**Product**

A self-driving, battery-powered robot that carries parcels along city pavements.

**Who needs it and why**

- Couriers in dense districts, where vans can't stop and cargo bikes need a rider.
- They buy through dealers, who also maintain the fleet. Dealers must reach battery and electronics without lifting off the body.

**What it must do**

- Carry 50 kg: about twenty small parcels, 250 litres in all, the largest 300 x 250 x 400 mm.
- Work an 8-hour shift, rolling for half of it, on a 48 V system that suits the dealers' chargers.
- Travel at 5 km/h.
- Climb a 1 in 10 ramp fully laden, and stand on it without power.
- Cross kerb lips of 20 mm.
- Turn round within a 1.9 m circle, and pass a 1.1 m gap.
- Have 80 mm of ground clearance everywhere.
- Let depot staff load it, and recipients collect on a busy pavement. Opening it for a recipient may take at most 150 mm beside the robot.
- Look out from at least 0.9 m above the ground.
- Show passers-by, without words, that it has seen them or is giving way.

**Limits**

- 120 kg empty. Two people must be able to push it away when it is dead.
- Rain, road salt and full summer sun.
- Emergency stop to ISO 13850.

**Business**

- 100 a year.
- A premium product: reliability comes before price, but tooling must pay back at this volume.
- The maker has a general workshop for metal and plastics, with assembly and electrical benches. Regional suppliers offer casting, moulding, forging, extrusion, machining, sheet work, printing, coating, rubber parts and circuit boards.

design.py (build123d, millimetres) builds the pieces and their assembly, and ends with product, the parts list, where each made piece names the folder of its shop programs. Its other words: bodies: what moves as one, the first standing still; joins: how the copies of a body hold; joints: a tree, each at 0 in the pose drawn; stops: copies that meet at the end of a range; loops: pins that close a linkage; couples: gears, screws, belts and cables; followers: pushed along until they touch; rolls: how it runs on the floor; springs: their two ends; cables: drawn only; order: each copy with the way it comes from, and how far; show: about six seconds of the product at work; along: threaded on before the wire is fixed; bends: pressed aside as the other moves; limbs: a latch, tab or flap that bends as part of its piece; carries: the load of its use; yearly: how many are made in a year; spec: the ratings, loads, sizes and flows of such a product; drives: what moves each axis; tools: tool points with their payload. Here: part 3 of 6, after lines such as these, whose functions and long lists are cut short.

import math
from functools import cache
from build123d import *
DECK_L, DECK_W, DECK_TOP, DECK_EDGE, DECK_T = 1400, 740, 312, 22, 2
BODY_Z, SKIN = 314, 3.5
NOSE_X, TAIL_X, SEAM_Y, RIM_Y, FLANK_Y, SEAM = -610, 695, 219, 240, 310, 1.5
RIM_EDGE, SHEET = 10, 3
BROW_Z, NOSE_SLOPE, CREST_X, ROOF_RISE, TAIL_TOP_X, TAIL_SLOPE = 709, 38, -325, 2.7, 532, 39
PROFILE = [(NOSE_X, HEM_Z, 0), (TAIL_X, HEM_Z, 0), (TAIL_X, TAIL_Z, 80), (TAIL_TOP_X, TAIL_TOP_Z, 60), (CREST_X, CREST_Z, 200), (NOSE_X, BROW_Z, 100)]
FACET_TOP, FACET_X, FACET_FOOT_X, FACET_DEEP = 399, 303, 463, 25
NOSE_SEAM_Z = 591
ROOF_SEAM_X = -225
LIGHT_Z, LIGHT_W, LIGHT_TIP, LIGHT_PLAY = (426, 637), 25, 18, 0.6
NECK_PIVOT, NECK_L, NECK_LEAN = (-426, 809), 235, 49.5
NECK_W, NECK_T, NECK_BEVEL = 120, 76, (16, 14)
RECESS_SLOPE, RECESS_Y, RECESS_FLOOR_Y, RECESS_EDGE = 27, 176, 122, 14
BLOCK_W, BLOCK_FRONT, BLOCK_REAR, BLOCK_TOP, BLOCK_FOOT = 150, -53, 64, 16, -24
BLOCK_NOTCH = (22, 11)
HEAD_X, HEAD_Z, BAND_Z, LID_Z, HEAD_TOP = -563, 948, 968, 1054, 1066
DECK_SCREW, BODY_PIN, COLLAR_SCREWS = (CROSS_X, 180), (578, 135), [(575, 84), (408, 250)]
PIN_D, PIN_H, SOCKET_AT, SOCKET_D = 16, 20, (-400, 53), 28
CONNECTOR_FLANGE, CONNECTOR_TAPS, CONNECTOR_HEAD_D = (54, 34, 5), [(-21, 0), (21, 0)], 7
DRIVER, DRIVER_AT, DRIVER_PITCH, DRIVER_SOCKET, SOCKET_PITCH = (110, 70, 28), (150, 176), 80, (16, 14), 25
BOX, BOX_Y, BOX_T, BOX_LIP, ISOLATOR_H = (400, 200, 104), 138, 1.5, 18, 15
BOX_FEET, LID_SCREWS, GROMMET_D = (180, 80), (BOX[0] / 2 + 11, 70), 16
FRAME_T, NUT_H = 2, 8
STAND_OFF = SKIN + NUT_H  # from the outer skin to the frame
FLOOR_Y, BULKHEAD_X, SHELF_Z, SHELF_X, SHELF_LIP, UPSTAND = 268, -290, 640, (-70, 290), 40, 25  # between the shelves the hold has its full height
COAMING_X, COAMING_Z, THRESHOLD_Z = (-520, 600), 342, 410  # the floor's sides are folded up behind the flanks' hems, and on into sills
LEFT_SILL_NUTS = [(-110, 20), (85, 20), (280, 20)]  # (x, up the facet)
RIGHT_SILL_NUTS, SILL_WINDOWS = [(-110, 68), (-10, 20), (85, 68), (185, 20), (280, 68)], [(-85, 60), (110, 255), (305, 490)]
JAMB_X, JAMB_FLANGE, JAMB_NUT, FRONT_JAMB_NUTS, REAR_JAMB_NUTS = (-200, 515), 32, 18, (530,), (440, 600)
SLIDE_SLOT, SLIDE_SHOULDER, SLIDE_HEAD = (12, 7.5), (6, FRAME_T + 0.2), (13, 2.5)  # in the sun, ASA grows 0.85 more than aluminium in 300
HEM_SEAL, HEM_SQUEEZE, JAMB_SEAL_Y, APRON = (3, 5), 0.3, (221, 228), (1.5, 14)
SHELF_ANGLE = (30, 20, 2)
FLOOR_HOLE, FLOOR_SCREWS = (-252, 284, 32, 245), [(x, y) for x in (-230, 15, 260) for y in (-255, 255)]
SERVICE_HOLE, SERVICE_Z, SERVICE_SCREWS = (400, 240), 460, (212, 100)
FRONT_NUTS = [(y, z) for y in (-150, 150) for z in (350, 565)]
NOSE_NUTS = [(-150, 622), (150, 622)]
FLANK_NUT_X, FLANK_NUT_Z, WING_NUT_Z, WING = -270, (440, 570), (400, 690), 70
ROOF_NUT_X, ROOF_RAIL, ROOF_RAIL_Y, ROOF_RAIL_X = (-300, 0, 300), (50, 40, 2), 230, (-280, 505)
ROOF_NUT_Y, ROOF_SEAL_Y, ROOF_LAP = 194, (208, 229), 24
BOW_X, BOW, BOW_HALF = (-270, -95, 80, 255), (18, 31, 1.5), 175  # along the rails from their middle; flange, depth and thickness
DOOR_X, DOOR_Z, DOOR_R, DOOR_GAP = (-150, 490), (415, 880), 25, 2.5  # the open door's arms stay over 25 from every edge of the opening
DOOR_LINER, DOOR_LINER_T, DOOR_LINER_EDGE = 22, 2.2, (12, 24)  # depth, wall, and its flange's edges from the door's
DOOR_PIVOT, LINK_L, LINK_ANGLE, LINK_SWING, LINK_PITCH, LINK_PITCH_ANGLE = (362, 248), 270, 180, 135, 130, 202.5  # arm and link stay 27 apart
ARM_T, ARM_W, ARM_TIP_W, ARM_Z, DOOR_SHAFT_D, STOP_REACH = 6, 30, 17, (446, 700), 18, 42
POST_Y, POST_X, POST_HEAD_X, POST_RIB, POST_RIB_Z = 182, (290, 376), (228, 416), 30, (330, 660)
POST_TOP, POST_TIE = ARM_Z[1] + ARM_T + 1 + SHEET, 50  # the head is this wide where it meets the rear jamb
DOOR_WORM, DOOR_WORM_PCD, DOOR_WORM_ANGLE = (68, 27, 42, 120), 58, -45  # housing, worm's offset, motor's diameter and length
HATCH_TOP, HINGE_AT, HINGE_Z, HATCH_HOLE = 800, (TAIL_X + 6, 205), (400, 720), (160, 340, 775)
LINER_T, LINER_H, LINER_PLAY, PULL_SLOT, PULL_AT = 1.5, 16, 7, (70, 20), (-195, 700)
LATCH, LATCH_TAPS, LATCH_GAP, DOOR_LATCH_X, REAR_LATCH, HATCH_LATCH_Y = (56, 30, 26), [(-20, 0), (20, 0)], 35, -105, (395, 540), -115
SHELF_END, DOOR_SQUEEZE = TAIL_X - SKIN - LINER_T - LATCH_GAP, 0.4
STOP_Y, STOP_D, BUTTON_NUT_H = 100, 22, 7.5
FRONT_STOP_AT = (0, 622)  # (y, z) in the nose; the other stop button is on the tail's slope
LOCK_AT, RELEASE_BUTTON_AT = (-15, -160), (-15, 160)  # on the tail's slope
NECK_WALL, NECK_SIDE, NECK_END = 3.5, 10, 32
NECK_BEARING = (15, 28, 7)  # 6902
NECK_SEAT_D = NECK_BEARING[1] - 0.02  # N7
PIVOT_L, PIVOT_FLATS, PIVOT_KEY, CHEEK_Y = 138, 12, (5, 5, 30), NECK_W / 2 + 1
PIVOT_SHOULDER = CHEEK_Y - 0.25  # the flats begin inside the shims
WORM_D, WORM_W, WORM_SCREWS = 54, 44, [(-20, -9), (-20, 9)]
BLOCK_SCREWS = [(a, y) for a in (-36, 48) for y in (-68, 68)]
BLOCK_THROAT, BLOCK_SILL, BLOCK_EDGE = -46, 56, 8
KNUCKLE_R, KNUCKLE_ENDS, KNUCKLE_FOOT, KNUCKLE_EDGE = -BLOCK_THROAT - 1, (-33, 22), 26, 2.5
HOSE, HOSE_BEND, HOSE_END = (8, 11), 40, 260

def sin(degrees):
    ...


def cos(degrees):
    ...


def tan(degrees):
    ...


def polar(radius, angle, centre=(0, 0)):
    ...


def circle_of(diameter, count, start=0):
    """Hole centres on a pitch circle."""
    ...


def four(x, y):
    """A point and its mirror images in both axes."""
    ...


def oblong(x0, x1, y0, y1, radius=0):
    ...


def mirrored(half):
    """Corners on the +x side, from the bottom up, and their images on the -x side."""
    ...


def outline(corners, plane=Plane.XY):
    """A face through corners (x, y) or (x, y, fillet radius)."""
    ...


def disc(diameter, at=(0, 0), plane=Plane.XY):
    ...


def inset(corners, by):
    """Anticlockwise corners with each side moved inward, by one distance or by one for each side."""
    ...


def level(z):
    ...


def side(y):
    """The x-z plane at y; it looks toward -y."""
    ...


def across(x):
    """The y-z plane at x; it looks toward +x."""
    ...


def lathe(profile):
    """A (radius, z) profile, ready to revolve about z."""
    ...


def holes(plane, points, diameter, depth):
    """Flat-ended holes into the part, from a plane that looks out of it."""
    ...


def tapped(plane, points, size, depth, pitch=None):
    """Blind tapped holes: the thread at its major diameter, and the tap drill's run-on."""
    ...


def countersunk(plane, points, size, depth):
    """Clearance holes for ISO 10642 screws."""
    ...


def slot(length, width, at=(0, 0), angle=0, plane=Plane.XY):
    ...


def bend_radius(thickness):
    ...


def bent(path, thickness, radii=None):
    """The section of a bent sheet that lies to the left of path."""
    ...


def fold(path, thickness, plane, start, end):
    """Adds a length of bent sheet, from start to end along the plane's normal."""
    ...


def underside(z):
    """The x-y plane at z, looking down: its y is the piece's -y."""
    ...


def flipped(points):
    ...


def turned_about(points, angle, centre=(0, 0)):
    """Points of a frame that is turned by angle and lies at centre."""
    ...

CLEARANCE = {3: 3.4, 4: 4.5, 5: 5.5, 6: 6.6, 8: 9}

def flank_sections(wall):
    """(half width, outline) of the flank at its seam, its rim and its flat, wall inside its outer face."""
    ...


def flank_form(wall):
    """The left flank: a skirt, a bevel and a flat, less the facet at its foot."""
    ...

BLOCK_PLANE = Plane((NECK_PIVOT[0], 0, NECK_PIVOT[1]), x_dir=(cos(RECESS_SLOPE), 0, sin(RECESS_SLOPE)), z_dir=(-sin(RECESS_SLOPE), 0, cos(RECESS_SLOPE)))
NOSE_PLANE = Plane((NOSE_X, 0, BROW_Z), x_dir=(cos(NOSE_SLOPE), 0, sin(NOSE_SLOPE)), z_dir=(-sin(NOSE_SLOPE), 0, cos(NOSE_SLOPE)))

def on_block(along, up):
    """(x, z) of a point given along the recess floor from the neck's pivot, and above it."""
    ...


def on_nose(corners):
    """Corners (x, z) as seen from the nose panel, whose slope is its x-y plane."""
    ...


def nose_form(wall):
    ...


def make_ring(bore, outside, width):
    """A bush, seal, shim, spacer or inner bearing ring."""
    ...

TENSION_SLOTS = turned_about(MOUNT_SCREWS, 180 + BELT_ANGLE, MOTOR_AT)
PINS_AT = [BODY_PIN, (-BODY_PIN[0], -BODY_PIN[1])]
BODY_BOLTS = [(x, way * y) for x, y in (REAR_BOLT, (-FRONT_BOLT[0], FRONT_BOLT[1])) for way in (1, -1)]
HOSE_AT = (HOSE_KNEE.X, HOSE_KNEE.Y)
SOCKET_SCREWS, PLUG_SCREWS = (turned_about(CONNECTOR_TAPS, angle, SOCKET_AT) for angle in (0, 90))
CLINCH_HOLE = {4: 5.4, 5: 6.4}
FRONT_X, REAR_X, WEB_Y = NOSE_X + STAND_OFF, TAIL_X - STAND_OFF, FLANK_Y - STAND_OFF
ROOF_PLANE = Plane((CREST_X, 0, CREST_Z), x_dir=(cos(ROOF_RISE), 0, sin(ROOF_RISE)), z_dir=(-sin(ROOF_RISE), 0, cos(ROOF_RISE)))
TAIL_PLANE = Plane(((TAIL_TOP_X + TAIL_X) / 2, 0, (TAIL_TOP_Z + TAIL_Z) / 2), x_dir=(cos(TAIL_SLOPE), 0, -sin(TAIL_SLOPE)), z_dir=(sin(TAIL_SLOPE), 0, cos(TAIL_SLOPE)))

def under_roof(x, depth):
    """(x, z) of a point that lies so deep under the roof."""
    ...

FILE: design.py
def under_recess(x):
    x0, z0 = on_block(0, BLOCK_FOOT - SKIN)
    return x, z0 + (x - x0) * tan(RECESS_SLOPE)


FACET_LEAN = math.degrees(math.atan2(FACET_DEEP, FACET_TOP - BODY_Z))
SILLS = [(-1, SHELF_X[0], LEFT_SILL_NUTS, []), (1, JAMB_X[1], RIGHT_SILL_NUTS, SILL_WINDOWS)]  # side, rear end, nuts and windows
FLOOR_PLUGS = [p for screw in TENSION_SLOTS for p in four(*screw)]


def on_coaming(z, inside=0):
    """(y, z) on the outer face of the floor's right side, or so far inside it; it leans with the flank's facet."""
    return FLANK_Y - FACET_DEEP - SKIN - (NUT_H + inside) / cos(FACET_LEAN) + (z - BODY_Z) * tan(FACET_LEAN), z


def coaming_plane(way):
    """That face on either side, looking outward; y runs up it."""
    return Plane((0, way * on_coaming(BODY_Z)[0], BODY_Z), x_dir=(-way, 0, 0), z_dir=(0, way * cos(FACET_LEAN), -sin(FACET_LEAN)))


def slide_slots(plane, points):
    """Slots along the plane's x, in which a panel's shoulder screws slide as it grows."""
    extrude([slot(*SLIDE_SLOT, p, 0, plane) for p in points], amount=FRAME_T, dir=-plane.z_dir, mode=Mode.SUBTRACT)


@cache
def make_floor():
    """A pan. On the right its side rises to the door's threshold; on the left, to a seat for the front shelf's leg."""
    top = level(BODY_Z)
    half = [(REAR_X, JAMB_SEAL_Y[1]), (COAMING_X[1], FLOOR_Y), (COAMING_X[0], FLOOR_Y), (FRONT_X, JAMB_SEAL_Y[1], 5)]
    foot = [(FLOOR_Y - 10, DECK_TOP), on_coaming(DECK_TOP)]
    with BuildPart() as floor:
        extrude(outline(half + flipped(half[::-1]), level(DECK_TOP)), amount=FRAME_T)
        for way, end, nuts, windows in SILLS:
            for rise, span in (([on_coaming(COAMING_Z)], COAMING_X), ([on_coaming(THRESHOLD_Z), (FLOOR_Y, THRESHOLD_Z)], (BULKHEAD_X, end))):
                fold([(way * y, z) for y, z in foot + rise][::way], FRAME_T, across(0), *span)
            slide_slots(coaming_plane(way), [(-way * x, up) for x, up in nuts])
            for x0, x1 in windows:
                extrude(outline(oblong(-way * x0, -way * x1, 36, 80, 10), coaming_plane(way)), amount=-FRAME_T, mode=Mode.SUBTRACT)
        holes(top, FLOOR_PLUGS, GROMMET_D, FRAME_T)  # a key reaches the steering motors' screws through these
        x0, x1, y0, y1 = FLOOR_HOLE  # battery and electronics box lift out through these
        extrude([outline(oblong(x0, x1, way * y0, way * y1, 5), top) for way in (-1, 1)], amount=-FRAME_T, mode=Mode.SUBTRACT)
        holes(top, FLOOR_SCREWS, CLINCH_HOLE[4], FRAME_T)
        holes(top, BODY_BOLTS, CLEARANCE[8], FRAME_T)
        holes(top, four(*DECK_SCREW), 13, FRAME_T)
        holes(top, PINS_AT[:1], PIN_D + 0.4, FRAME_T)
        extrude(slot(PIN_D + 6, PIN_D + 0.4, PINS_AT[1], math.degrees(math.atan2(*BODY_PIN[::-1])), top), amount=-FRAME_T, mode=Mode.SUBTRACT)
        for points, diameter in (([SOCKET_AT], SOCKET_D + 0.4), ([HOSE_AT], HOSE[1] + 0.2), (PLUG_SCREWS, CLEARANCE[3]), (SOCKET_SCREWS, CONNECTOR_HEAD_D)):
            holes(top, points, diameter, FRAME_T)
    return floor.part


@cache
def make_floor_cover():
    # it is bedded on sealing tape, which is left off
    y = FLOOR_SCREWS[-1][1] + 10
    with BuildPart() as cover:
        extrude(outline(oblong(FLOOR_HOLE[0] - 4, FLOOR_HOLE[1] + 4, -y, y, 6)), amount=FRAME_T)
        holes(level(FRAME_T), FLOOR_SCREWS, CLEARANCE[4], FRAME_T)
    return cover.part


SERVICE_HOLES = turned_about(four(*SERVICE_SCREWS), 0, (0, SERVICE_Z))
NOSE_UNITS = [((-150, 700), DRIVER_PITCH), ((165, 700), 60)]  # body driver and radio: place and screw pitch
NOSE_UNIT_HOLES = [(y + s * pitch / 2, z) for (y, z), pitch in NOSE_UNITS for s in (-1, 1)]
CABLE_HOLES = [(238, 586), (195, 870), (-195, 870), (165, 870), (135, 870)]
TAB_DEPTH, TAB_HALF = STAND_OFF + ROOF_RAIL[2], 205


@cache
def make_bulkhead():
    """Parts the nose from the cargo room; its flanges point to the rear."""
    x, back = BULKHEAD_X - FRAME_T, 2 * FRAME_T
    top = under_roof(x, TAB_DEPTH)[1]
    web = mirrored([on_coaming(BODY_Z + back, FRAME_T), (WEB_Y - back, 402), (WEB_Y - back, 650), (222, top - back)])
    with BuildPart() as bulkhead:
        extrude(outline(web, across(x)), amount=FRAME_T)
        fold([(x, BODY_Z + 20), (x, BODY_Z), (x + 26, BODY_Z)], FRAME_T, side(0), -FLOOR_Y, FLOOR_Y)
        fold([under_roof(x + 45, TAB_DEPTH), (x, top), (x, top - 20)], FRAME_T, side(0), -TAB_HALF, TAB_HALF)
        fold([(x, 20 - WEB_Y), (x, -WEB_Y), (x + 38, -WEB_Y)], FRAME_T, level(0), THRESHOLD_Z, SHELF_Z)
        fold([(x + 38, WEB_Y), (x, WEB_Y), (x, WEB_Y - 20)], FRAME_T, level(0), THRESHOLD_Z, SHELF_Z)
        holes(side(-WEB_Y), [(FLANK_NUT_X, z) for z in FLANK_NUT_Z], CLEARANCE[6], 2 * WEB_Y)
        (width, height), face = SERVICE_HOLE, across(BULKHEAD_X)
        extrude(outline(oblong(-width / 2, width / 2, SERVICE_Z - height / 2, SERVICE_Z + height / 2, 15), face), amount=-FRAME_T, mode=Mode.SUBTRACT)
        holes(face, SERVICE_HOLES, CLINCH_HOLE[4], FRAME_T)
        holes(face, NOSE_UNIT_HOLES, CLEARANCE[4], FRAME_T)
        holes(face, CABLE_HOLES, GROMMET_D, FRAME_T)
    return bulkhead.part


@cache
def make_service_cover():
    x, y = SERVICE_SCREWS[0] + 10, SERVICE_HOLE[1] / 2 + 12
    with BuildPart() as cover:
        extrude(outline(oblong(-x, x, -y, y, 10)), amount=BOX_T)
        holes(level(BOX_T), four(*SERVICE_SCREWS), CLEARANCE[4], BOX_T)
    return cover.part


HEEL_HOLE = oblong(-42, 36, -CHEEK_Y + 0.2, CHEEK_Y - 0.2, 5)
LIGHT_Y = SEAM_Y - SEAM / 2 - LIGHT_W / 2


@cache
def make_nose_frame():
    """Stands behind the front panel, and carries the hinge block under the recess."""
    x = BULKHEAD_X - FRAME_T
    crest = under_recess(x)
    front = across(FRONT_X + SHEET)
    with BuildPart() as frame:
        fold([(x, crest[1] - 45), crest, under_recess(-535), (FRONT_X, 655), (FRONT_X, BODY_Z), (FRONT_X + 30, BODY_Z)], SHEET, side(0), -110, 110)
        extrude(outline(oblong(-SEAM_Y - 3, SEAM_Y + 3, BODY_Z + 12, 642, 6), across(FRONT_X)), amount=SHEET)
        extrude(outline(oblong(-170, 170, 372, 543, 20), front), amount=-SHEET, mode=Mode.SUBTRACT)
        holes(front, FRONT_NUTS + NOSE_NUTS, CLEARANCE[6], SHEET)
        holes(front, [(-LIGHT_Y, 530), (LIGHT_Y, 530)], 8, SHEET)
        holes(front, [FRONT_STOP_AT], STOP_D + 1, SHEET)
        seat = BLOCK_PLANE.offset(BLOCK_FOOT - SKIN)
        extrude(outline(HEEL_HOLE, seat), amount=-SHEET, mode=Mode.SUBTRACT)
        holes(seat, BLOCK_SCREWS, CLEARANCE[6], SHEET)
    return frame.part


def wing_plane(way):
    """The face of the tail frame's wing on that side: x runs forward along it, y is up or down."""
    (x0, y0), (x1, y1) = [(corners[1][0], y) for y, corners in flank_sections(SKIN)[1:]]
    angle = math.degrees(math.atan2(y1 - y0, x0 - x1))
    y = y0 - (NUT_H - (x0 - REAR_X) * sin(angle)) / cos(angle)
    return Plane((REAR_X, way * y, 0), x_dir=(-cos(angle), way * sin(angle), 0), z_dir=(sin(angle), way * cos(angle), 0))


HINGE_HOLES = [(HINGE_AT[1], z + dz) for z in HINGE_Z for dz in (-16, 16)]
STOP_AT, TAIL_NUTS = (0, STOP_Y), [(40, -180), (40, 180)]
TAIL_HOLES = [STOP_AT, LOCK_AT, RELEASE_BUTTON_AT]

@cache
def make_tail_frame():
    """The hatch's frame, with a wing for each flank and a flange for the roof rails."""
    line = inset(PROFILE, [0, STAND_OFF, STAND_OFF, TAB_DEPTH, 0, 0])
    rear = across(REAR_X)
    with BuildPart() as frame:
        fold([(REAR_X - 26, BODY_Z), (REAR_X, BODY_Z), (REAR_X, HATCH_TOP + 5)], FRAME_T, side(0), -JAMB_SEAL_Y[1], JAMB_SEAL_Y[1])
        fold([(REAR_X, HATCH_TOP), line[2][:2], line[3][:2], under_roof(ROOF_RAIL_X[1] - 35, TAB_DEPTH)], FRAME_T, side(0), -TAB_HALF, TAB_HALF)
        for way in (-1, 1):
            wing = wing_plane(way)
            path = [(REAR_X, way * 210), tuple(wing.origin)[:2], tuple(wing.from_local_coords((WING, 0)))[:2]]
            fold(path[::way], FRAME_T, level(0), WING_NUT_Z[0] - 40, WING_NUT_Z[1] + 40)
            holes(wing, [(WING - 18, way * z) for z in WING_NUT_Z], CLEARANCE[6], FRAME_T)
        extrude(outline(oblong(-HATCH_HOLE[0], HATCH_HOLE[0], *HATCH_HOLE[1:], 15), rear), amount=-FRAME_T, mode=Mode.SUBTRACT)
        holes(rear, HINGE_HOLES, CLEARANCE[5], FRAME_T)
        extrude(outline(oblong(-55, 55, -70, 70, 15), TAIL_PLANE), amount=-20, mode=Mode.SUBTRACT)
        holes(TAIL_PLANE, TAIL_HOLES, STOP_D + 1, 20)  # a blow on a stop button goes through its nut into the frame
        holes(TAIL_PLANE, TAIL_NUTS, CLEARANCE[6], 20)
    return frame.part


ROOF_RAIL_L = ROOF_RAIL_X[1] - ROOF_RAIL_X[0]
ROOF_RAIL_HOLES = [(x, ROOF_NUT_Y - ROOF_RAIL_Y) for x in ROOF_NUT_X]


def angle_bar(length):
    """Along x, about its middle; its corner is the axis."""
    width, height, wall = SHELF_ANGLE
    with BuildPart() as bar:
        extrude(outline([(0, 0), (width, 0), (width, wall), (wall, wall), (wall, height), (0, height)], across(0)), amount=length / 2, both=True)
    return bar.part


@cache
def make_roof_rail():
    """A folded angle along x, drawn upside down; it lies under the seam of roof and flank."""
    width, depth, wall = ROOF_RAIL
    with BuildPart() as rail:
        fold([(0, depth), (0, 0), (width, 0)], wall, across(0), -ROOF_RAIL_L / 2, ROOF_RAIL_L / 2)
        slide_slots(underside(0), ROOF_RAIL_HOLES)
    return rail.part


@cache
def make_roof_bow():
    """Spans the rails; the roof lies loose on its flange, z = 0."""
    (flange, depth, wall), end, step = BOW, ROOF_RAIL_Y - ROOF_RAIL[2], -NUT_H - ROOF_RAIL[2]
    with BuildPart() as bow:
        fold([(0, -depth), (0, 0), (-flange, 0)], wall, side(0), -BOW_HALF, BOW_HALF)
        extrude(outline(mirrored([(end, -depth), (end, step - 2.5), (end - 2.5, step)]), across(0)), amount=-wall)
    return bow.part


LATCH_Z, LINER_Y = SHELF_Z - 22, FLANK_Y - SKIN - DOOR_LINER
DOOR_LATCH_Y, SHELF_LEFT, SHELF_LEG_L = LINER_Y - LATCH_GAP, -275, SHELF_Z - FRAME_T - BODY_Z


@cache
def make_shelf():
    """At the rear, with an upstand on each free side; its lip carries the hatch's latch, and two tabs reach the tail frame."""
    top, under, back = SHELF_Z, SHELF_Z - FRAME_T, 2 * FRAME_T
    front, rear, tab, up, down = SHELF_X[1], REAR_X - FRAME_T, HATCH_HOLE[0] - 2, SHELF_Z + UPSTAND, SHELF_Z - SHELF_LIP
    plan = [(front + back, SHELF_LEFT + back), (590, SHELF_LEFT + back), (rear - back, -TAB_HALF), (rear - back, -tab), (SHELF_END - back, -tab),
            (SHELF_END - back, tab), (rear - back, tab), (rear - back, POST_Y - back), (front + back, POST_Y - back)]
    with BuildPart() as shelf:
        extrude(outline(plan, level(top)), amount=-FRAME_T)
        fold([(front, up), (front, under), (front + 10, under)], FRAME_T, side(0), 8 - POST_Y, -SHELF_LEFT - 8)
        fold([(SHELF_LEFT, up), (SHELF_LEFT, under), (SHELF_LEFT + 10, under)], FRAME_T, across(0), front + 8, 585)
        fold([(POST_Y - 10, under), (POST_Y, under), (POST_Y, up)], FRAME_T, across(0), front + 8, SHELF_END)
        for x, y0, y1 in ((SHELF_END, 6 - tab, tab - 6), (rear, tab, TAB_HALF), (rear, back - POST_Y, -tab)):
            fold([(x, down), (x, top), (x - 10, top)], FRAME_T, side(0), y0, y1)
        holes(across(SHELF_END), turned_about(LATCH_TAPS, 0, (HATCH_LATCH_Y, LATCH_Z)), CLEARANCE[5], FRAME_T)
    return shelf.part


@cache
def make_shelf_leg():
    return angle_bar(SHELF_LEG_L)


@cache
def make_front_shelf():
    """Rests on bulkhead, front jamb and a leg, with an upstand at its free edge; its right flange carries the door's front latch."""
    top, under, back, down, end = SHELF_Z, SHELF_Z - BOX_T, BOX_T + bend_radius(BOX_T), SHELF_Z - SHELF_LIP, SHELF_X[0]
    with BuildPart() as shelf:
        extrude(outline(oblong(BULKHEAD_X + back, end - back, SHELF_LEFT + back, DOOR_LATCH_Y - back), level(top)), amount=-BOX_T)
        fold([(BULKHEAD_X + 10, top), (BULKHEAD_X, top), (BULKHEAD_X, top - UPSTAND)], BOX_T, side(0), 8 - DOOR_LATCH_Y, -SHELF_LEFT - 8)
        fold([(end - 10, under), (end, under), (end, top + UPSTAND)], BOX_T, side(0), 8 - DOOR_LATCH_Y, -SHELF_LEFT - 8)
        fold([(SHELF_LEFT + 10, top), (SHELF_LEFT, top), (SHELF_LEFT, down)], BOX_T, across(0), BULKHEAD_X + back, end - back)
        fold([(DOOR_LATCH_Y, down), (DOOR_LATCH_Y, top), (DOOR_LATCH_Y - 10, top)], BOX_T, across(0), BULKHEAD_X + back, end - back)
        holes(side(DOOR_LATCH_Y - 5), turned_about(LATCH_TAPS, 0, (DOOR_LATCH_X, LATCH_Z)), CLEARANCE[5], 10)
    return shelf.part


FRONT_LEG_L = SHELF_Z - 4 - THRESHOLD_Z


@cache
def make_front_leg():
    return angle_bar(FRONT_LEG_L)


def jamb_flange(x, z0, z1, nuts):
    """The flange of a jamb that takes the right flank's nuts; it points to the rear."""
    fold([(x + JAMB_FLANGE, WEB_Y), (x, WEB_Y), (x, WEB_Y - 20)], FRAME_T, level(0), z0, z1)
    slide_slots(side(WEB_Y - FRAME_T), [(x + JAMB_NUT, z) for z in nuts])


@cache
def make_front_jamb():
    """Stands on the threshold, and carries the front shelf beside the latch."""
    x, back, lap, top = JAMB_X[0], 2 * FRAME_T, SHELF_Z - SHELF_LIP, SHELF_Z - 4
    web = [(FLOOR_Y, THRESHOLD_Z), (WEB_Y - back, THRESHOLD_Z), (WEB_Y - back, top), (DOOR_LATCH_Y + back, top), (DOOR_LATCH_Y + back, lap - 6), (FLOOR_Y, lap - 40)]
    with BuildPart() as jamb:
        extrude(outline(web, across(x)), amount=FRAME_T)
        jamb_flange(x, THRESHOLD_Z + 6, lap - 6, FRONT_JAMB_NUTS)
        fold([(x, DOOR_LATCH_Y + 10), (x, DOOR_LATCH_Y), (x + JAMB_FLANGE, DOOR_LATCH_Y)], FRAME_T, level(0), lap, top)
    return jamb.part


@cache
def make_rear_jamb():
    """Stands in the floor's pan, ends the threshold, and is tied to the rear shelf and to the door post's head."""
    x, back, top, inner = JAMB_X[1], 2 * FRAME_T, SHELF_Z + UPSTAND, FLOOR_Y - 4
    web = [(inner - 40, BODY_Z), (FLOOR_Y, BODY_Z), on_coaming(BODY_Z + back, FRAME_T), on_coaming(390, FRAME_T), (WEB_Y - back, THRESHOLD_Z), (WEB_Y - back, top),
           (POST_Y + POST_TIE, POST_TOP), (POST_Y, POST_TOP), (POST_Y, SHELF_Z + 2), (inner, SHELF_Z - 10, 10), (inner, THRESHOLD_Z)]
    with BuildPart() as jamb:
        extrude(outline(web, across(x)), amount=FRAME_T)
        jamb_flange(x, THRESHOLD_Z + 6, SHELF_Z - 16, REAR_JAMB_NUTS)
    return jamb.part


# ================================================================ body panels
DOOR_OUTLINE = oblong(*DOOR_X, *DOOR_Z, DOOR_R)


@cache
def make_left_flank():
    with BuildPart() as flank:
        add(flank_form(0))
        add(flank_form(SKIN), mode=Mode.SUBTRACT)
        split(bisect_by=level(BODY_Z))
    return flank.part


@cache
def right_skin():
    return make_left_flank().mirror(Plane.XZ)


@cache
def make_right_flank():
    with BuildPart() as flank:
        add(right_skin())
        extrude(outline(inset(DOOR_OUTLINE, -DOOR_GAP), side(FLANK_Y + 1)), amount=80, mode=Mode.SUBTRACT)  # the door's opening
    return flank.part


@cache
def make_left_hem_seal():
    """An L section on the flank's hem, drawn as the deck squeezes it."""
    # it ends at the jamb seal
    wall, rise = HEM_SEAL
    slab = lambda z0, z1: extrude(outline(oblong(NOSE_X - 10, TAIL_X + 10, -FLANK_Y - 10, 0), level(z0)), amount=z1 - z0, mode=Mode.PRIVATE)
    with BuildPart() as seal:
        add(flank_form(0) & slab(DECK_TOP - HEM_SQUEEZE, BODY_Z))
        add(flank_form(SKIN) & slab(BODY_Z, BODY_Z + rise))
        add(flank_form(SKIN + wall), mode=Mode.SUBTRACT)
        extrude(outline(oblong(0, TAIL_X + 10, -JAMB_SEAL_Y[1], 0)), amount=FACET_TOP, mode=Mode.SUBTRACT)
    return seal.part


@cache
def make_right_hem_seal():
    with BuildPart() as seal:
        add(mirror(make_left_hem_seal(), Plane.XZ, mode=Mode.PRIVATE))
    return seal.part


@cache
def make_front_seal():
    """The same section under the front panel."""
    (wall, rise), inner, foot = HEM_SEAL, NOSE_X + SKIN, DECK_TOP - HEM_SQUEEZE
    section = [(inner - SHEET, foot), (inner + wall, foot), (inner + wall, BODY_Z + rise), (inner, BODY_Z + rise), (inner, BODY_Z), (inner - SHEET, BODY_Z)]
    with BuildPart() as seal:
        extrude(outline(section, side(0)), amount=SEAM_Y + SEAM / 2, both=True)
    return seal.part


@cache
def make_door():
    with BuildPart() as door:
        add(right_skin())
        extrude(outline(DOOR_OUTLINE, side(FLANK_Y + 1)), amount=80, mode=Mode.INTERSECT)
    return door.part


def outside_of(depth):
    """All that lies outside a face so deep behind the skin of the right flank's flat and upper bevel."""
    (rim_y, rim), (flat_y, flat) = [(y, ROOF_PLANE.to_local_coords(Vector(corners[3][0], 0, corners[3][1])).Z) for y, corners in flank_sections(SKIN)[1:]]
    section = [(flat_y, -650), (FLANK_Y + 20, -650), (FLANK_Y + 20, rim), (rim_y, rim), (flat_y, flat)]
    along_roof = Plane(ROOF_PLANE.origin, x_dir=(0, 1, 0), z_dir=ROOF_PLANE.x_dir)
    return extrude(outline(inset(section, [0, 0, 0, -depth, -depth]), along_roof), amount=900, dir=along_roof.z_dir, mode=Mode.PRIVATE)


@cache
def door_liner_form(wall):
    pan = [(x, z, 20 + wall) for x, z, _ in inset(DOOR_OUTLINE, DOOR_LINER_EDGE[1] - wall)]
    with BuildPart() as form:
        extrude(outline(pan, side(FLANK_Y)), amount=90, taper=3)
        add(outside_of(DOOR_LINER - DOOR_LINER_T + wall), mode=Mode.INTERSECT)
        bottom = [f for f in form.faces() if f.geom_type == GeomType.PLANE and f.normal_at().Y < -0.9]
        fillet([e for face, other in (bottom, bottom[::-1]) for e in face.edges() if e not in other.edges()], 3 + wall)
        add(outside_of(wall))
    return form.part


@cache
def make_door_liner():
    """A pan that is bonded to the door all round, so that the two make a closed box; it carries bracket and strikers."""
    with BuildPart() as liner:
        add(door_liner_form(DOOR_LINER_T))
        add(door_liner_form(0), mode=Mode.SUBTRACT)
        extrude(outline(inset(oblong(*DOOR_X, *DOOR_Z), DOOR_LINER_EDGE[0]), side(FLANK_Y + 1)), amount=90, mode=Mode.INTERSECT)
    return liner.part


@cache
def make_door_seal():
    """A soft lip behind the opening's edge."""
    # its bead stands 3 proud when free, and is drawn as the door bends it back
    inside = flank_form(SKIN).mirror(Plane.XZ)
    band = lambda a, b: extrude(outline(inset(DOOR_OUTLINE, a), side(FLANK_Y)) - outline(inset(DOOR_OUTLINE, b), side(FLANK_Y)), amount=80, dir=(0, -1, 0), mode=Mode.PRIVATE)
    with BuildPart() as seal:
        add(inside & band(-12, 1))
        add(Pos(0, DOOR_SQUEEZE, 0) * inside & band(1, 4))
        add(Pos(0, -2, 0) * inside, mode=Mode.SUBTRACT)
    return seal.part


def light_outline(way, more=0):
    """A front light, as (y, z): it points outward at both ends."""
    edge, inner = SEAM_Y - SEAM / 2, SEAM_Y - SEAM / 2 - LIGHT_W
    corners = [(inner, LIGHT_Z[0] + LIGHT_TIP, 6), (edge - 5, LIGHT_Z[0], 3), (edge + 20 * bool(more), LIGHT_Z[0]), (edge + 20 * bool(more), LIGHT_Z[1]), (edge - 5, LIGHT_Z[1], 3), (inner, LIGHT_Z[1] - LIGHT_TIP, 6)]
    return [(way * y, *rest) for y, *rest in inset(corners, -more)]


@cache
def make_light_lens():
    middle = sum(LIGHT_Z) / 2
    with BuildPart() as lens:
        extrude(outline([(y - LIGHT_Y, z - middle, r) for y, z, r in light_outline(1)]), amount=4)
    return lens.part


FRONT_FACE = across(NOSE_X + SKIN)


@cache
def make_front_panel():
    half = SEAM_Y - SEAM / 2
    with BuildPart() as panel:
        extrude(outline(oblong(-half, half, BODY_Z, NOSE_SEAM_Z - SEAM / 2), FRONT_FACE), amount=-SHEET)
        extrude([outline(light_outline(way, LIGHT_PLAY), FRONT_FACE) for way in (-1, 1)], amount=-SHEET, mode=Mode.SUBTRACT)
    return panel.part


NOSE_END = on_nose([under_roof(ROOF_SEAM_X, SKIN)])[0][0]
NOSE_SEAT = Plane(NOSE_PLANE.location.inverse() * BLOCK_PLANE.offset(BLOCK_FOOT).location)
NOSE_FRONT = Plane(NOSE_PLANE.location.inverse() * across(NOSE_X - 1).location)


@cache
def make_nose():
    """Brow, slope and recess in one forming; the slope is its x-y plane."""
    half = SEAM_Y - SEAM / 2
    with BuildPart() as nose:
        add(nose_form(0))
        add(nose_form(SKIN), mode=Mode.SUBTRACT)
        extrude(outline(oblong(-100, NOSE_END, -half, half), level(-130)), amount=140, mode=Mode.INTERSECT)
        extrude(outline(oblong(-300, 300, BODY_Z, NOSE_SEAM_Z + SEAM / 2), NOSE_FRONT), amount=20, mode=Mode.SUBTRACT)
        extrude([outline(light_outline(way, LIGHT_PLAY), NOSE_FRONT) for way in (-1, 1)], amount=20, mode=Mode.SUBTRACT)
        extrude(disc(STOP_D + 0.5, FRONT_STOP_AT, NOSE_FRONT), amount=20, mode=Mode.SUBTRACT)
        extrude(Pos(0, 0, 1) * outline(HEEL_HOLE, NOSE_SEAT), amount=SKIN + 2, dir=(0, 0, -1), mode=Mode.SUBTRACT)
        holes(NOSE_SEAT, BLOCK_SCREWS, CLEARANCE[6], SKIN + 1)
    return nose.part


@cache
def make_roof():
    """Bent hot over a form; it runs down the tail to the hatch."""
    step = SKIN - SHEET
    line = inset(PROFILE, step)
    path = [(TAIL_X - step, HATCH_TOP + SEAM), line[2][:2], line[3][:2], under_roof(ROOF_SEAM_X + SEAM, step)]
    with BuildPart() as roof:
        extrude(outline(bent(path, SHEET, [0, PROFILE[2][2] - SKIN, PROFILE[3][2] - SKIN, 0]), side(0)), amount=SEAM_Y - SEAM / 2, both=True)
        holes(TAIL_PLANE, TAIL_HOLES, STOP_D + 0.5, SKIN)
    return roof.part


@cache
def make_roof_seal():
    """Laps the seam of roof and flank from below, and is bonded to both; the rail backs it."""
    # 10 high when free, and drawn as the rail squeezes it
    line, start = inset(PROFILE, SKIN), ROOF_PLANE.from_local_coords((ROOF_SEAM_X - CREST_X + ROOF_LAP / 2, 0, -SKIN))
    path = [(TAIL_X - SKIN, HATCH_TOP + SEAM), line[2][:2], line[3][:2], (start.X, start.Z)]
    with BuildPart() as seal:
        extrude(outline(bent(path, NUT_H, [0, PROFILE[2][2] - STAND_OFF, PROFILE[3][2] - STAND_OFF, 0]), side(0)), amount=(ROOF_SEAL_Y[1] - ROOF_SEAL_Y[0]) / 2, both=True)
    return seal.part


@cache
def make_seam_bead():
    """Sealant in the seams round the centre band's three panels, and round the front lights."""
    half, (shallow, deep) = SEAM_Y - SEAM / 2, (1, 3)
    nose_edge = lambda depth: under_roof(ROOF_SEAM_X - (SKIN - depth) * tan(NOSE_SLOPE - ROOF_RISE), depth)
    front = across(NOSE_X + shallow)
    with BuildPart() as bead:
        extrude(outline(inset(PROFILE, shallow), side(0)), amount=half + SEAM, both=True)
        extrude(outline(inset(PROFILE, deep), side(0)), amount=half + SEAM, both=True, mode=Mode.SUBTRACT)
        extrude(outline([(NOSE_X, BODY_Z), (0, BODY_Z), (TAIL_X, HATCH_TOP + SEAM), (TAIL_X, HEAD_TOP), (NOSE_X, HEAD_TOP)], side(0)), amount=RIM_Y, both=True, mode=Mode.INTERSECT)
        extrude(outline(oblong(NOSE_X, TAIL_X, -half, half)), amount=HEAD_TOP, mode=Mode.SUBTRACT)
        extrude(outline([nose_edge(deep), under_roof(ROOF_SEAM_X + SEAM, deep), under_roof(ROOF_SEAM_X + SEAM, shallow), nose_edge(shallow)], side(0)), amount=half, both=True)
        across_front = outline(oblong(-half, half, NOSE_SEAM_Z - SEAM / 2, NOSE_SEAM_Z + SEAM / 2), front) + [outline(light_outline(way, LIGHT_PLAY), front) for way in (-1, 1)]
        extrude(across_front & outline(oblong(-half, half, BODY_Z, BROW_Z), front), amount=deep - shallow, dir=(1, 0, 0))
        extrude([outline(light_outline(way), front) for way in (-1, 1)], amount=deep - shallow, mode=Mode.SUBTRACT)
    return bead.part


HATCH_FACE = across(TAIL_X - SKIN)
LEAF_X, LEAF_THICK, LEAF_TAPS = TAIL_X - SKIN + SHEET - HINGE_AT[0], 9, [(-68, -12), (-68, 12)]
LEAF_FACE = Plane((LEAF_X, 0, 0), x_dir=(0, 1, 0), z_dir=(-1, 0, 0))
LINER_Z = sum(HATCH_HOLE[1:]) / 2
LEAF_HOLES = [(HINGE_AT[1] + y, z + dz) for z in HINGE_Z for y, dz in LEAF_TAPS]


@cache
def make_hatch():
    half = SEAM_Y - SEAM
    with BuildPart() as hatch:
        extrude(outline(oblong(-half, half, BODY_Z + 1, HATCH_TOP, 3), HATCH_FACE), amount=SHEET)
        extrude([outline(oblong(HINGE_AT[1] - 10, half + 10, z - 24, z + 24, 2), HATCH_FACE) for z in HINGE_Z], amount=SHEET, mode=Mode.SUBTRACT)
        holes(HATCH_FACE.offset(SHEET), LEAF_HOLES, CLEARANCE[5], SHEET)
        extrude(slot(*PULL_SLOT, PULL_AT, 90, HATCH_FACE), amount=SHEET, mode=Mode.SUBTRACT)  # for the fingers, outside the seal
    return hatch.part


@cache
def make_hatch_liner():
    """A shallow pan that is bonded to the hatch and stiffens it; it carries the striker, and takes the hinges' screws."""
    x, y, back = HATCH_HOLE[0] - LINER_PLAY, (HATCH_HOLE[2] - HATCH_HOLE[1]) / 2 - LINER_PLAY, bend_radius(LINER_T) + LINER_T + 0.5
    with BuildPart() as liner:
        extrude(outline(oblong(back - x, x - back, back - y, y - back)), amount=LINER_T)
        for plane, reach, half in ((side(0), x, y - back), (across(0), y, x - back)):
            fold([(-reach, LINER_H), (-reach, 0), (reach, 0), (reach, LINER_H)], LINER_T, plane, -half, half)
        extrude(outline(oblong(-85, x - 30, 30 - y, y - 30, 20)), amount=LINER_T, mode=Mode.SUBTRACT)
        holes(level(LINER_T), [(y, LINER_Z - z) for y, z in LEAF_HOLES], CLEARANCE[5], LINER_T)
    return liner.part


@cache
def make_hatch_seal():
    """A hollow sponge section round the opening."""
    # 12 high when free, and drawn as the hatch squeezes it, by a third
    opening = oblong(-HATCH_HOLE[0], HATCH_HOLE[0], *HATCH_HOLE[1:], 15)
    with BuildPart() as seal:
        extrude(outline(inset(opening, -9), across(REAR_X)), amount=NUT_H)
        extrude(outline(inset(opening, -1), across(REAR_X)), amount=NUT_H, mode=Mode.SUBTRACT)
    return seal.part


@cache
def make_hinge_base():
    """About the hinge's axis; +x is outward."""
    foot = REAR_X - HINGE_AT[0]
    with BuildPart() as base:
        extrude(outline([(foot, -6), (6, -6, 5.9), (6, 6, 5.9), (foot, 6)]), amount=22, both=True)
        extrude(disc(40), amount=9.1, both=True, mode=Mode.SUBTRACT)
        extrude(disc(6), amount=22, both=True)
        holes(across(foot + 10), [(0, -16), (0, 16)], 5, 10)
    return base.part


@cache
def make_hinge_leaf():
    """A strap on the hatch's outside. Its holes are blind and its pin is riveted, so nothing can be undone from the street."""
    with BuildPart() as leaf:
        extrude(disc(12), amount=9, both=True)
        extrude(outline(oblong(-12, 0, -9, 9), LEAF_FACE), amount=-LEAF_THICK)
        extrude(outline(oblong(LEAF_TAPS[0][0] - 10, -10, -20, 20, 4), LEAF_FACE), amount=-LEAF_THICK)
        extrude(disc(6), amount=9, both=True, mode=Mode.SUBTRACT)
        holes(LEAF_FACE, LEAF_TAPS, 5, LEAF_THICK - 2)
    return leaf.part


@cache
def make_bonding_nut():
    """Its base is bonded to a panel at z = 0."""
    with BuildPart() as nut:
        revolve(lathe([(0, 0), (12, 0), (12, 1.2), (5.5, 1.2), (5.5, NUT_H), (2.5, NUT_H), (2.5, 1), (0, 1)]), Axis.Z)
    return nut.part


@cache
def make_slide_screw():
    """Its shoulder seats on the bonding nut at z = 0, and leaves the frame's sheet 0.2 of play."""
    (shoulder, length), (head, height) = SLIDE_SHOULDER, SLIDE_HEAD
    with BuildPart() as screw:
        revolve(lathe([(0, -6), (2.5, -6), (2.5, 0), (shoulder / 2, 0), (shoulder / 2, length), (head / 2, length), (head / 2, length + height), (0, length + height)]), Axis.Z)
        extrude(outline(circle_of(3.5, 6), level(length + height)), amount=-2, mode=Mode.SUBTRACT)
    return screw.part


@cache
def make_latch():
    """On z = 0; the striker's bar enters its mouth."""
    # the rotary jaw that closes round the bar is left off
    length, width, height = LATCH
    with BuildPart() as latch:
        extrude(outline(oblong(-length / 2, length / 2, -width / 2, width / 2, 3)), amount=height)
        extrude(outline(mirrored([(5, height - 14), (5, height - 4), (9, height)]), side(0)), amount=width, both=True, mode=Mode.SUBTRACT)
        holes(underside(0), LATCH_TAPS, 5, 10)
    return latch.part


@cache
def make_striker():
    """A loop on a base, which is bonded at z = 0."""
    with BuildPart() as striker:
        extrude(outline([(-24, 0), (24, 0), (24, 21, 8), (-24, 21, 8)], across(0)), amount=3, both=True)
        extrude(outline([(-18, 0), (18, 0), (18, 15, 2), (-18, 15, 2)], across(0)), amount=3, both=True, mode=Mode.SUBTRACT)
        extrude(outline(oblong(-15, 15, -28, 28, 4)), amount=3)
    return striker.part


FITTING_L = 45
FITTING = [(0, -FITTING_L), (10, -FITTING_L), (10, -14), (STOP_D / 2, -14), (STOP_D / 2, 0), (15, 0)]  # for a 22 panel hole to IEC 60947-5-1; the panel's outer face is z = 0


@cache
def make_stop_button():
    with BuildPart() as button:
        revolve(lathe([*FITTING, (15, 8), (9, 8), (9, 14), (20, 14), (20, 24, 6), (0, 26)]), Axis.Z)
    return button.part


@cache
def make_charge_socket():
    with BuildPart() as socket:
        revolve(lathe([*FITTING, (15, 3), (13, 3), (13, 12, 2), (0, 12)]), Axis.Z)
    return socket.part


@cache
def make_key_switch():
    with BuildPart() as switch:
        revolve(lathe([*FITTING, (15, 5, 2), (0, 5)]), Axis.Z)
        extrude(slot(10, 2.5, plane=level(5)), amount=-15, mode=Mode.SUBTRACT)
    return switch.part


@cache
def make_fitting(proud):
    """A push button, camera or sonar in a barrel; its face stands so far proud of the bezel."""
    with BuildPart() as fitting:
        revolve(lathe([*FITTING, (15, 3), (9, 3), (9, 3 + proud), (0, 3 + proud)]), Axis.Z)
    return fitting.part


# ================================================================ door gear
LINK_PIVOT = polar(LINK_PITCH, LINK_PITCH_ANGLE, DOOR_PIVOT)
ARM_TIP, LINK_TIP = polar(LINK_L, LINK_ANGLE, DOOR_PIVOT), polar(LINK_L, LINK_ANGLE, LINK_PIVOT)
DOOR_PLAY = 0.1
BRACKET_Z = (ARM_Z[0] + ARM_T + 1, ARM_Z[1] - 1 - DOOR_PLAY)
DOOR_WORM_TAPS = circle_of(DOOR_WORM_PCD, 8, -90)[:4]
DOOR_MOTOR_HOLES = turned_about(DOOR_WORM_TAPS, DOOR_WORM_ANGLE, DOOR_PIVOT)
ARM_ENDS = (-14.5, LINK_L + 9)
ARM_AT_STOP = ARM_W - (ARM_W - ARM_TIP_W) * (STOP_REACH - ARM_ENDS[0]) / (ARM_ENDS[1] - ARM_ENDS[0])
DOOR_STOP = turned_about([(STOP_REACH, -ARM_AT_STOP / 2 - 5)], LINK_ANGLE - LINK_SWING, DOOR_PIVOT)[0]  # the head of an M6 screw stops the open door
PIN_BUSH, SHAFT_BUSH = 10, 17


@cache
def make_door_post():
    """A channel with a foot for the shaft, a head for drive and link, and a tab for the door's rear latch. The head runs on to the rear jamb, which takes the drive's torque with it."""
    (x, y), (x0, x1), back = DOOR_PIVOT, POST_X, SHEET + bend_radius(SHEET)
    (z0, z1), (latch_x, latch_z), foot = POST_RIB_Z, REAR_LATCH, (POST_X[0], DOOR_PIVOT[0] + 20)
    head, (front, rear), edge = (x0 + back, JAMB_X[1]), POST_HEAD_X, y + 33
    plan = [(front, POST_Y + back), (head[1], POST_Y + back), (head[1], POST_Y + POST_TIE), (rear, edge), (front, edge)]
    with BuildPart() as post:
        for (a, b), low, high in ((foot, BODY_Z + back, z0 - 4), ((x0 + back, x1 - back), z0 - 4, z1 + 4), (head, z1 + 4, POST_TOP - back)):
            extrude(outline(oblong(a, b, low, high), side(POST_Y)), amount=-SHEET)
        fold([(POST_Y, z0 - 4), (POST_Y, BODY_Z), (y + 20, BODY_Z)], SHEET, across(0), *foot)
        fold([(POST_Y + POST_TIE, POST_TOP), (POST_Y, POST_TOP), (POST_Y, z1 + 4)], SHEET, across(0), *head)
        extrude(outline(plan, level(POST_TOP)), amount=-SHEET)
        fold([(x0, POST_Y + POST_RIB), (x0, POST_Y), (x0 + 10, POST_Y)], SHEET, level(0), z0, POST_TOP - back - 4)
        fold([(x1 - 10, POST_Y), (x1, POST_Y), (x1, POST_Y + POST_RIB)], SHEET, level(0), z0, z1)
        fold([(x1, POST_Y + POST_RIB), (x1, DOOR_LATCH_Y - SHEET), (latch_x + 17, DOOR_LATCH_Y - SHEET)], SHEET, level(0), latch_z - 35, latch_z + 35)
        holes(side(DOOR_LATCH_Y - SHEET), turned_about(LATCH_TAPS, 90, REAR_LATCH), CLEARANCE[5], SHEET)
        holes(level(BODY_Z + SHEET), [DOOR_PIVOT], SHAFT_BUSH, SHEET)
        extrude(slot(72, ARM_W + 2, (x, y + 20), 90, level(POST_TOP)), amount=-SHEET, mode=Mode.SUBTRACT)
        for points, diameter in (([LINK_PIVOT], PIN_BUSH), (DOOR_MOTOR_HOLES, CLEARANCE[4]), ([DOOR_STOP], 6.1)):
            holes(level(POST_TOP), points, diameter, SHEET)
    return post.part


SHAFT_FOOT, SHAFT_TOP, JOURNAL_R = BODY_Z + SHEET + 1, POST_TOP + WORM_W, NECK_BEARING[0] / 2 - 0.02
DOOR_SHAFT_LOW = [(JOURNAL_R - 0.5, BODY_Z + 0.5), (JOURNAL_R, BODY_Z + 1), (JOURNAL_R, SHAFT_FOOT), (DOOR_SHAFT_D / 2, SHAFT_FOOT)]
DOOR_SHAFT_HIGH = [(JOURNAL_R - 0.5, SHAFT_TOP), (JOURNAL_R, SHAFT_TOP - 0.5), (JOURNAL_R, POST_TOP - 0.5), (DOOR_SHAFT_D / 2, POST_TOP - 0.5)]
DOOR_KEY_Z, KEY_SEAT = POST_TOP + WORM_W / 2, 4.5


@cache
def make_door_shaft():
    with BuildPart() as shaft:
        revolve(lathe([(0, DOOR_SHAFT_LOW[0][1]), *DOOR_SHAFT_LOW, *DOOR_SHAFT_HIGH[::-1], (0, SHAFT_TOP)]), Axis.Z)
        extrude(slot(PIVOT_KEY[2], PIVOT_KEY[0], (0, DOOR_KEY_Z), 90, across(KEY_SEAT)), amount=5, mode=Mode.SUBTRACT)
    return shaft.part


@cache
def make_door_arm():
    with BuildPart() as arm:
        extrude(outline([(ARM_ENDS[0], -ARM_W / 2, 14), (ARM_ENDS[1], -ARM_TIP_W / 2, 8), (ARM_ENDS[1], ARM_TIP_W / 2, 8), (ARM_ENDS[0], ARM_W / 2, 14)]), amount=ARM_T)
        holes(level(ARM_T), [(0, 0)], DOOR_SHAFT_D + 0.2, ARM_T)
        holes(level(ARM_T), [(LINK_L, 0)], 6, ARM_T)
    return arm.part


@cache
def make_door_link():
    with BuildPart() as link:
        extrude(slot(LINK_L + 14, 14, (LINK_L / 2, 0)), amount=ARM_T)
        holes(level(ARM_T), [(0, 0), (LINK_L, 0)], 6, ARM_T)
    return link.part


@cache
def make_door_bracket():
    """A channel that is bonded to the door's liner."""
    (z0, z1), x0, x1, inner = BRACKET_Z, LINK_TIP[0] - 15, ARM_TIP[0] + 20, LINK_TIP[1] - 13
    with BuildPart() as bracket:
        fold([(ARM_TIP[1] - 13, z0), (LINER_Y, z0), (LINER_Y, z1), (inner, z1)], SHEET, across(0), x0, x1)
        extrude(outline([(x0 + 35, inner), (x1, inner), (x1, ARM_TIP[1] - 13)], level(z1)), amount=-SHEET, mode=Mode.SUBTRACT)
        extrude(outline(oblong(x0 + 28, x1 - 28, z0 + 45, z1 - 45, 20), side(LINER_Y)), amount=SHEET, mode=Mode.SUBTRACT)
        holes(level(z1), [ARM_TIP], PIN_BUSH, z1 - z0)
        holes(level(z1), [LINK_TIP], PIN_BUSH, SHEET)
    return bracket.part


@cache
def make_door_gearmotor():
    """Wheel housing about z, with the worm and its motor along +x."""
    housing, offset, diameter, length = DOOR_WORM
    worm = Plane((0, offset, WORM_W / 2), z_dir=(1, 0, 0))
    with BuildPart() as motor:
        extrude(disc(housing), amount=WORM_W)
        extrude(disc(20, plane=worm.offset(-10)), amount=60)
        extrude(disc(diameter, plane=worm.offset(45)), amount=length)
        holes(level(WORM_W), [(0, 0)], 24.1, WORM_W)
        holes(underside(0), flipped(DOOR_WORM_TAPS), 4, 10)
    return motor.part


@cache
def make_door_output():
    with BuildPart() as output:
        add(make_worm_output())
    return output.part


@cache
def make_shoulder_screw():
    """Shoulder 8, thread M6; the shoulder's end is z = 0."""
    with BuildPart() as screw:
        revolve(lathe([(0, -ARM_T), (3, -ARM_T), (3, 0), (3.98, 0), (3.98, 4.2), (6.5, 4.2), (6.5, 9.7), (0, 9.7)]), Axis.Z)
        extrude(outline(circle_of(4.6, 6), level(9.7)), amount=-3, mode=Mode.SUBTRACT)
    return screw.part


# ================================================================ neck
@cache
def make_worm_gearmotor():
    """Wheel housing about z, with the worm and its motor slanting off along +x."""
    worm = Plane((0, 0, WORM_W / 2), x_dir=(sin(12), cos(12), 0), z_dir=(cos(12), -sin(12), 0))
    with BuildPart() as motor:
        extrude(disc(WORM_D), amount=WORM_W)
        extrude(disc(18, (22, 0), worm.offset(-10)), amount=60)
        extrude(disc(36, (22, 0), worm.offset(45)), amount=105)
        holes(level(WORM_W), [(0, 0)], 24.1, WORM_W)
        holes(underside(0), flipped(WORM_SCREWS), 4, 10)
    return motor.part


@cache
def make_worm_output():
    """The hollow shaft, with its slip clutch; the keyway points along +x."""
    with BuildPart() as output:
        add(make_ring(NECK_BEARING[0], 24, WORM_W))
        extrude(outline(oblong(0, 9.8, -PIVOT_KEY[0] / 2, PIVOT_KEY[0] / 2)), amount=WORM_W, mode=Mode.SUBTRACT)
    return output.part


@cache
def make_encoder():
    with BuildPart() as encoder:
        add(make_ring(24.2, 52, 12))
        holes(underside(0), WORM_SCREWS, 4, 10)
    return encoder.part


NECK_SECTION = mirrored([(NECK_W / 2 - NECK_BEVEL[0], -NECK_T / 2, 4), (NECK_W / 2, NECK_BEVEL[1] - NECK_T / 2, 4), (NECK_W / 2, NECK_T / 2 - NECK_BEVEL[1], 4), (NECK_W / 2 - NECK_BEVEL[0], NECK_T / 2, 4)])
NECK_INSIDE = NECK_W / 2 - NECK_SIDE
NECK_HOLLOW = mirrored([(42, NECK_WALL - NECK_T / 2, 2), (NECK_INSIDE, -28, 2), (NECK_INSIDE, 28, 2), (42, NECK_T / 2 - NECK_WALL, 2)])
NECK_HEEL = [(-7, -NECK_T / 2 - 1), (-NECK_END, -14), (-NECK_END, 14), (-7, NECK_T / 2 + 1)]
NECK_SCREWS = [*WORM_SCREWS, *[(NECK_L - a, b) for a, b in WORM_SCREWS]]
NECK_PIVOTS, SHOULDER_D = [(0, 0), (NECK_L, 0)], 25

@cache
def make_neck():
    """An extrusion along x, from the lower pivot to the upper one; both drives lie inside it."""
    ends = [*NECK_HEEL, *[(NECK_L - a, b) for a, b in NECK_HEEL[::-1]]]
    with BuildPart() as neck:
        extrude(outline(NECK_SECTION, across(-NECK_END)), amount=NECK_L + 2 * NECK_END)
        extrude(outline(NECK_HOLLOW, across(-NECK_END)), amount=NECK_L + 2 * NECK_END, mode=Mode.SUBTRACT)
        extrude(outline(ends, side(0)), amount=NECK_W, both=True, mode=Mode.INTERSECT)
        for face in (side(-NECK_W / 2), Plane((0, NECK_W / 2, 0), x_dir=(1, 0, 0), z_dir=(0, 1, 0))):
            holes(face, NECK_PIVOTS, NECK_SEAT_D, NECK_BEARING[2])
            holes(face, NECK_PIVOTS, SHOULDER_D, NECK_SIDE)
            countersunk(face, NECK_SCREWS, 4, NECK_SIDE)
    return neck.part


@cache
def make_neck_knuckle():
    """Rounds the neck's heel about its pivot, so that the gap to the hinge cap stays under 4 at every angle."""
    r, y, edge = KNUCKLE_R, NECK_W / 2, KNUCKLE_EDGE
    with BuildPart() as heel:
        extrude(outline(NECK_SECTION, across(-NECK_END)), amount=NECK_L)
        extrude(outline([*NECK_HEEL, (NECK_L, NECK_HEEL[-1][1]), (NECK_L, NECK_HEEL[0][1])], side(0)), amount=NECK_W, both=True, mode=Mode.INTERSECT)
    with BuildPart() as knuckle:
        revolve(outline([(0, -y), (r - edge, -y), (r, edge - y), (r, y - edge), (r - edge, y), (0, y)]), -Axis.Y, 180)
        extrude(outline(oblong(*KNUCKLE_ENDS, KNUCKLE_FOOT, r + 1), side(0)), amount=NECK_W, both=True, mode=Mode.INTERSECT)
        add(heel.part, mode=Mode.SUBTRACT)
    return knuckle.part


PIVOT_KEY_Z, PIVOT_R = NECK_INSIDE - WORM_W / 2, NECK_BEARING[0] / 2 + 0.003  # k5
PIVOT_END = [(PIVOT_R - 0.5, PIVOT_L / 2), (PIVOT_R, PIVOT_L / 2 - 0.5)]


@cache
def make_pivot_shaft():
    """Along z; its flats and its keyseat face x."""
    with BuildPart() as shaft:
        revolve(lathe([(0, -PIVOT_L / 2), *flipped(PIVOT_END), *PIVOT_END[::-1], (0, PIVOT_L / 2)]), Axis.Z)
        for x, z in four(PIVOT_FLATS / 2 + 2, PIVOT_SHOULDER + 10):
            with Locations((x, 0, z)):
                Box(4, 20, 20, mode=Mode.SUBTRACT)
        extrude(slot(PIVOT_KEY[2], PIVOT_KEY[0], (0, PIVOT_KEY_Z), 90, across(KEY_SEAT)), amount=5, mode=Mode.SUBTRACT)
    return shaft.part


BLOCK_PLAN = oblong(BLOCK_FRONT, BLOCK_REAR, -BLOCK_W / 2, BLOCK_W / 2, BLOCK_EDGE)
BLOCK_LIP, BLOCK_LIP_H, SILL_DROP, THROAT_R = 3, 4, 14, 5.5
BLOCK_WINDOW = oblong(BLOCK_THROAT, BLOCK_SILL, -CHEEK_Y, CHEEK_Y, THROAT_R)
BLOCK_SILL_CUT = oblong(BLOCK_SILL - 20, BLOCK_REAR + 20, -CHEEK_Y, CHEEK_Y)
SHAFT_POCKET = oblong(-7.55, 7.55, -PIVOT_L / 2 - 2.5, PIVOT_L / 2 + 2.5, 2.6)
BLOCK_CAP = [*BLOCK_PLAN[:1], (BLOCK_REAR, -BLOCK_W / 2, BLOCK_EDGE), (BLOCK_REAR, -CHEEK_Y, 1), (BLOCK_THROAT, -CHEEK_Y, THROAT_R), (BLOCK_THROAT, CHEEK_Y, THROAT_R), (BLOCK_REAR, CHEEK_Y, 1), *BLOCK_PLAN[2:]]
CAP_NOTCHES = [oblong(BLOCK_FRONT - 6, BLOCK_THROAT + 12, way * (CHEEK_Y - BLOCK_NOTCH[0]), way * CHEEK_Y, THROAT_R) for way in (-1, 1)]


@cache
def make_hinge_block():
    """The block's lower half, up to the pivot's axis at z = 0."""
    with BuildPart() as block:
        extrude(outline(BLOCK_PLAN), amount=BLOCK_FOOT)
        extrude(outline(inset(BLOCK_PLAN, -BLOCK_LIP), level(BLOCK_FOOT)), amount=BLOCK_LIP_H)
        extrude(outline(BLOCK_WINDOW), amount=BLOCK_FOOT, mode=Mode.SUBTRACT)
        extrude(outline(BLOCK_SILL_CUT), amount=-SILL_DROP, mode=Mode.SUBTRACT)
        extrude(outline(SHAFT_POCKET), amount=-PIVOT_FLATS / 2, mode=Mode.SUBTRACT)
        holes(level(0), BLOCK_SCREWS, CLEARANCE[6], -BLOCK_FOOT)
    return block.part


@cache
def make_hinge_cap():
    """Holds the shaft by its flats; it is open at the rear, where the neck folds."""
    with BuildPart() as cap:
        extrude(outline(BLOCK_CAP), amount=BLOCK_TOP)
        chamfer(cap.faces().sort_by(Axis.Z)[-1].edges(), 0.4)
        extrude([outline(notch, level(BLOCK_TOP)) for notch in CAP_NOTCHES], amount=-BLOCK_NOTCH[1], mode=Mode.SUBTRACT)
        extrude(outline(SHAFT_POCKET), amount=PIVOT_FLATS / 2, mode=Mode.SUBTRACT)
        tapped(underside(0), BLOCK_SCREWS, 6, 11)
    return cap.part
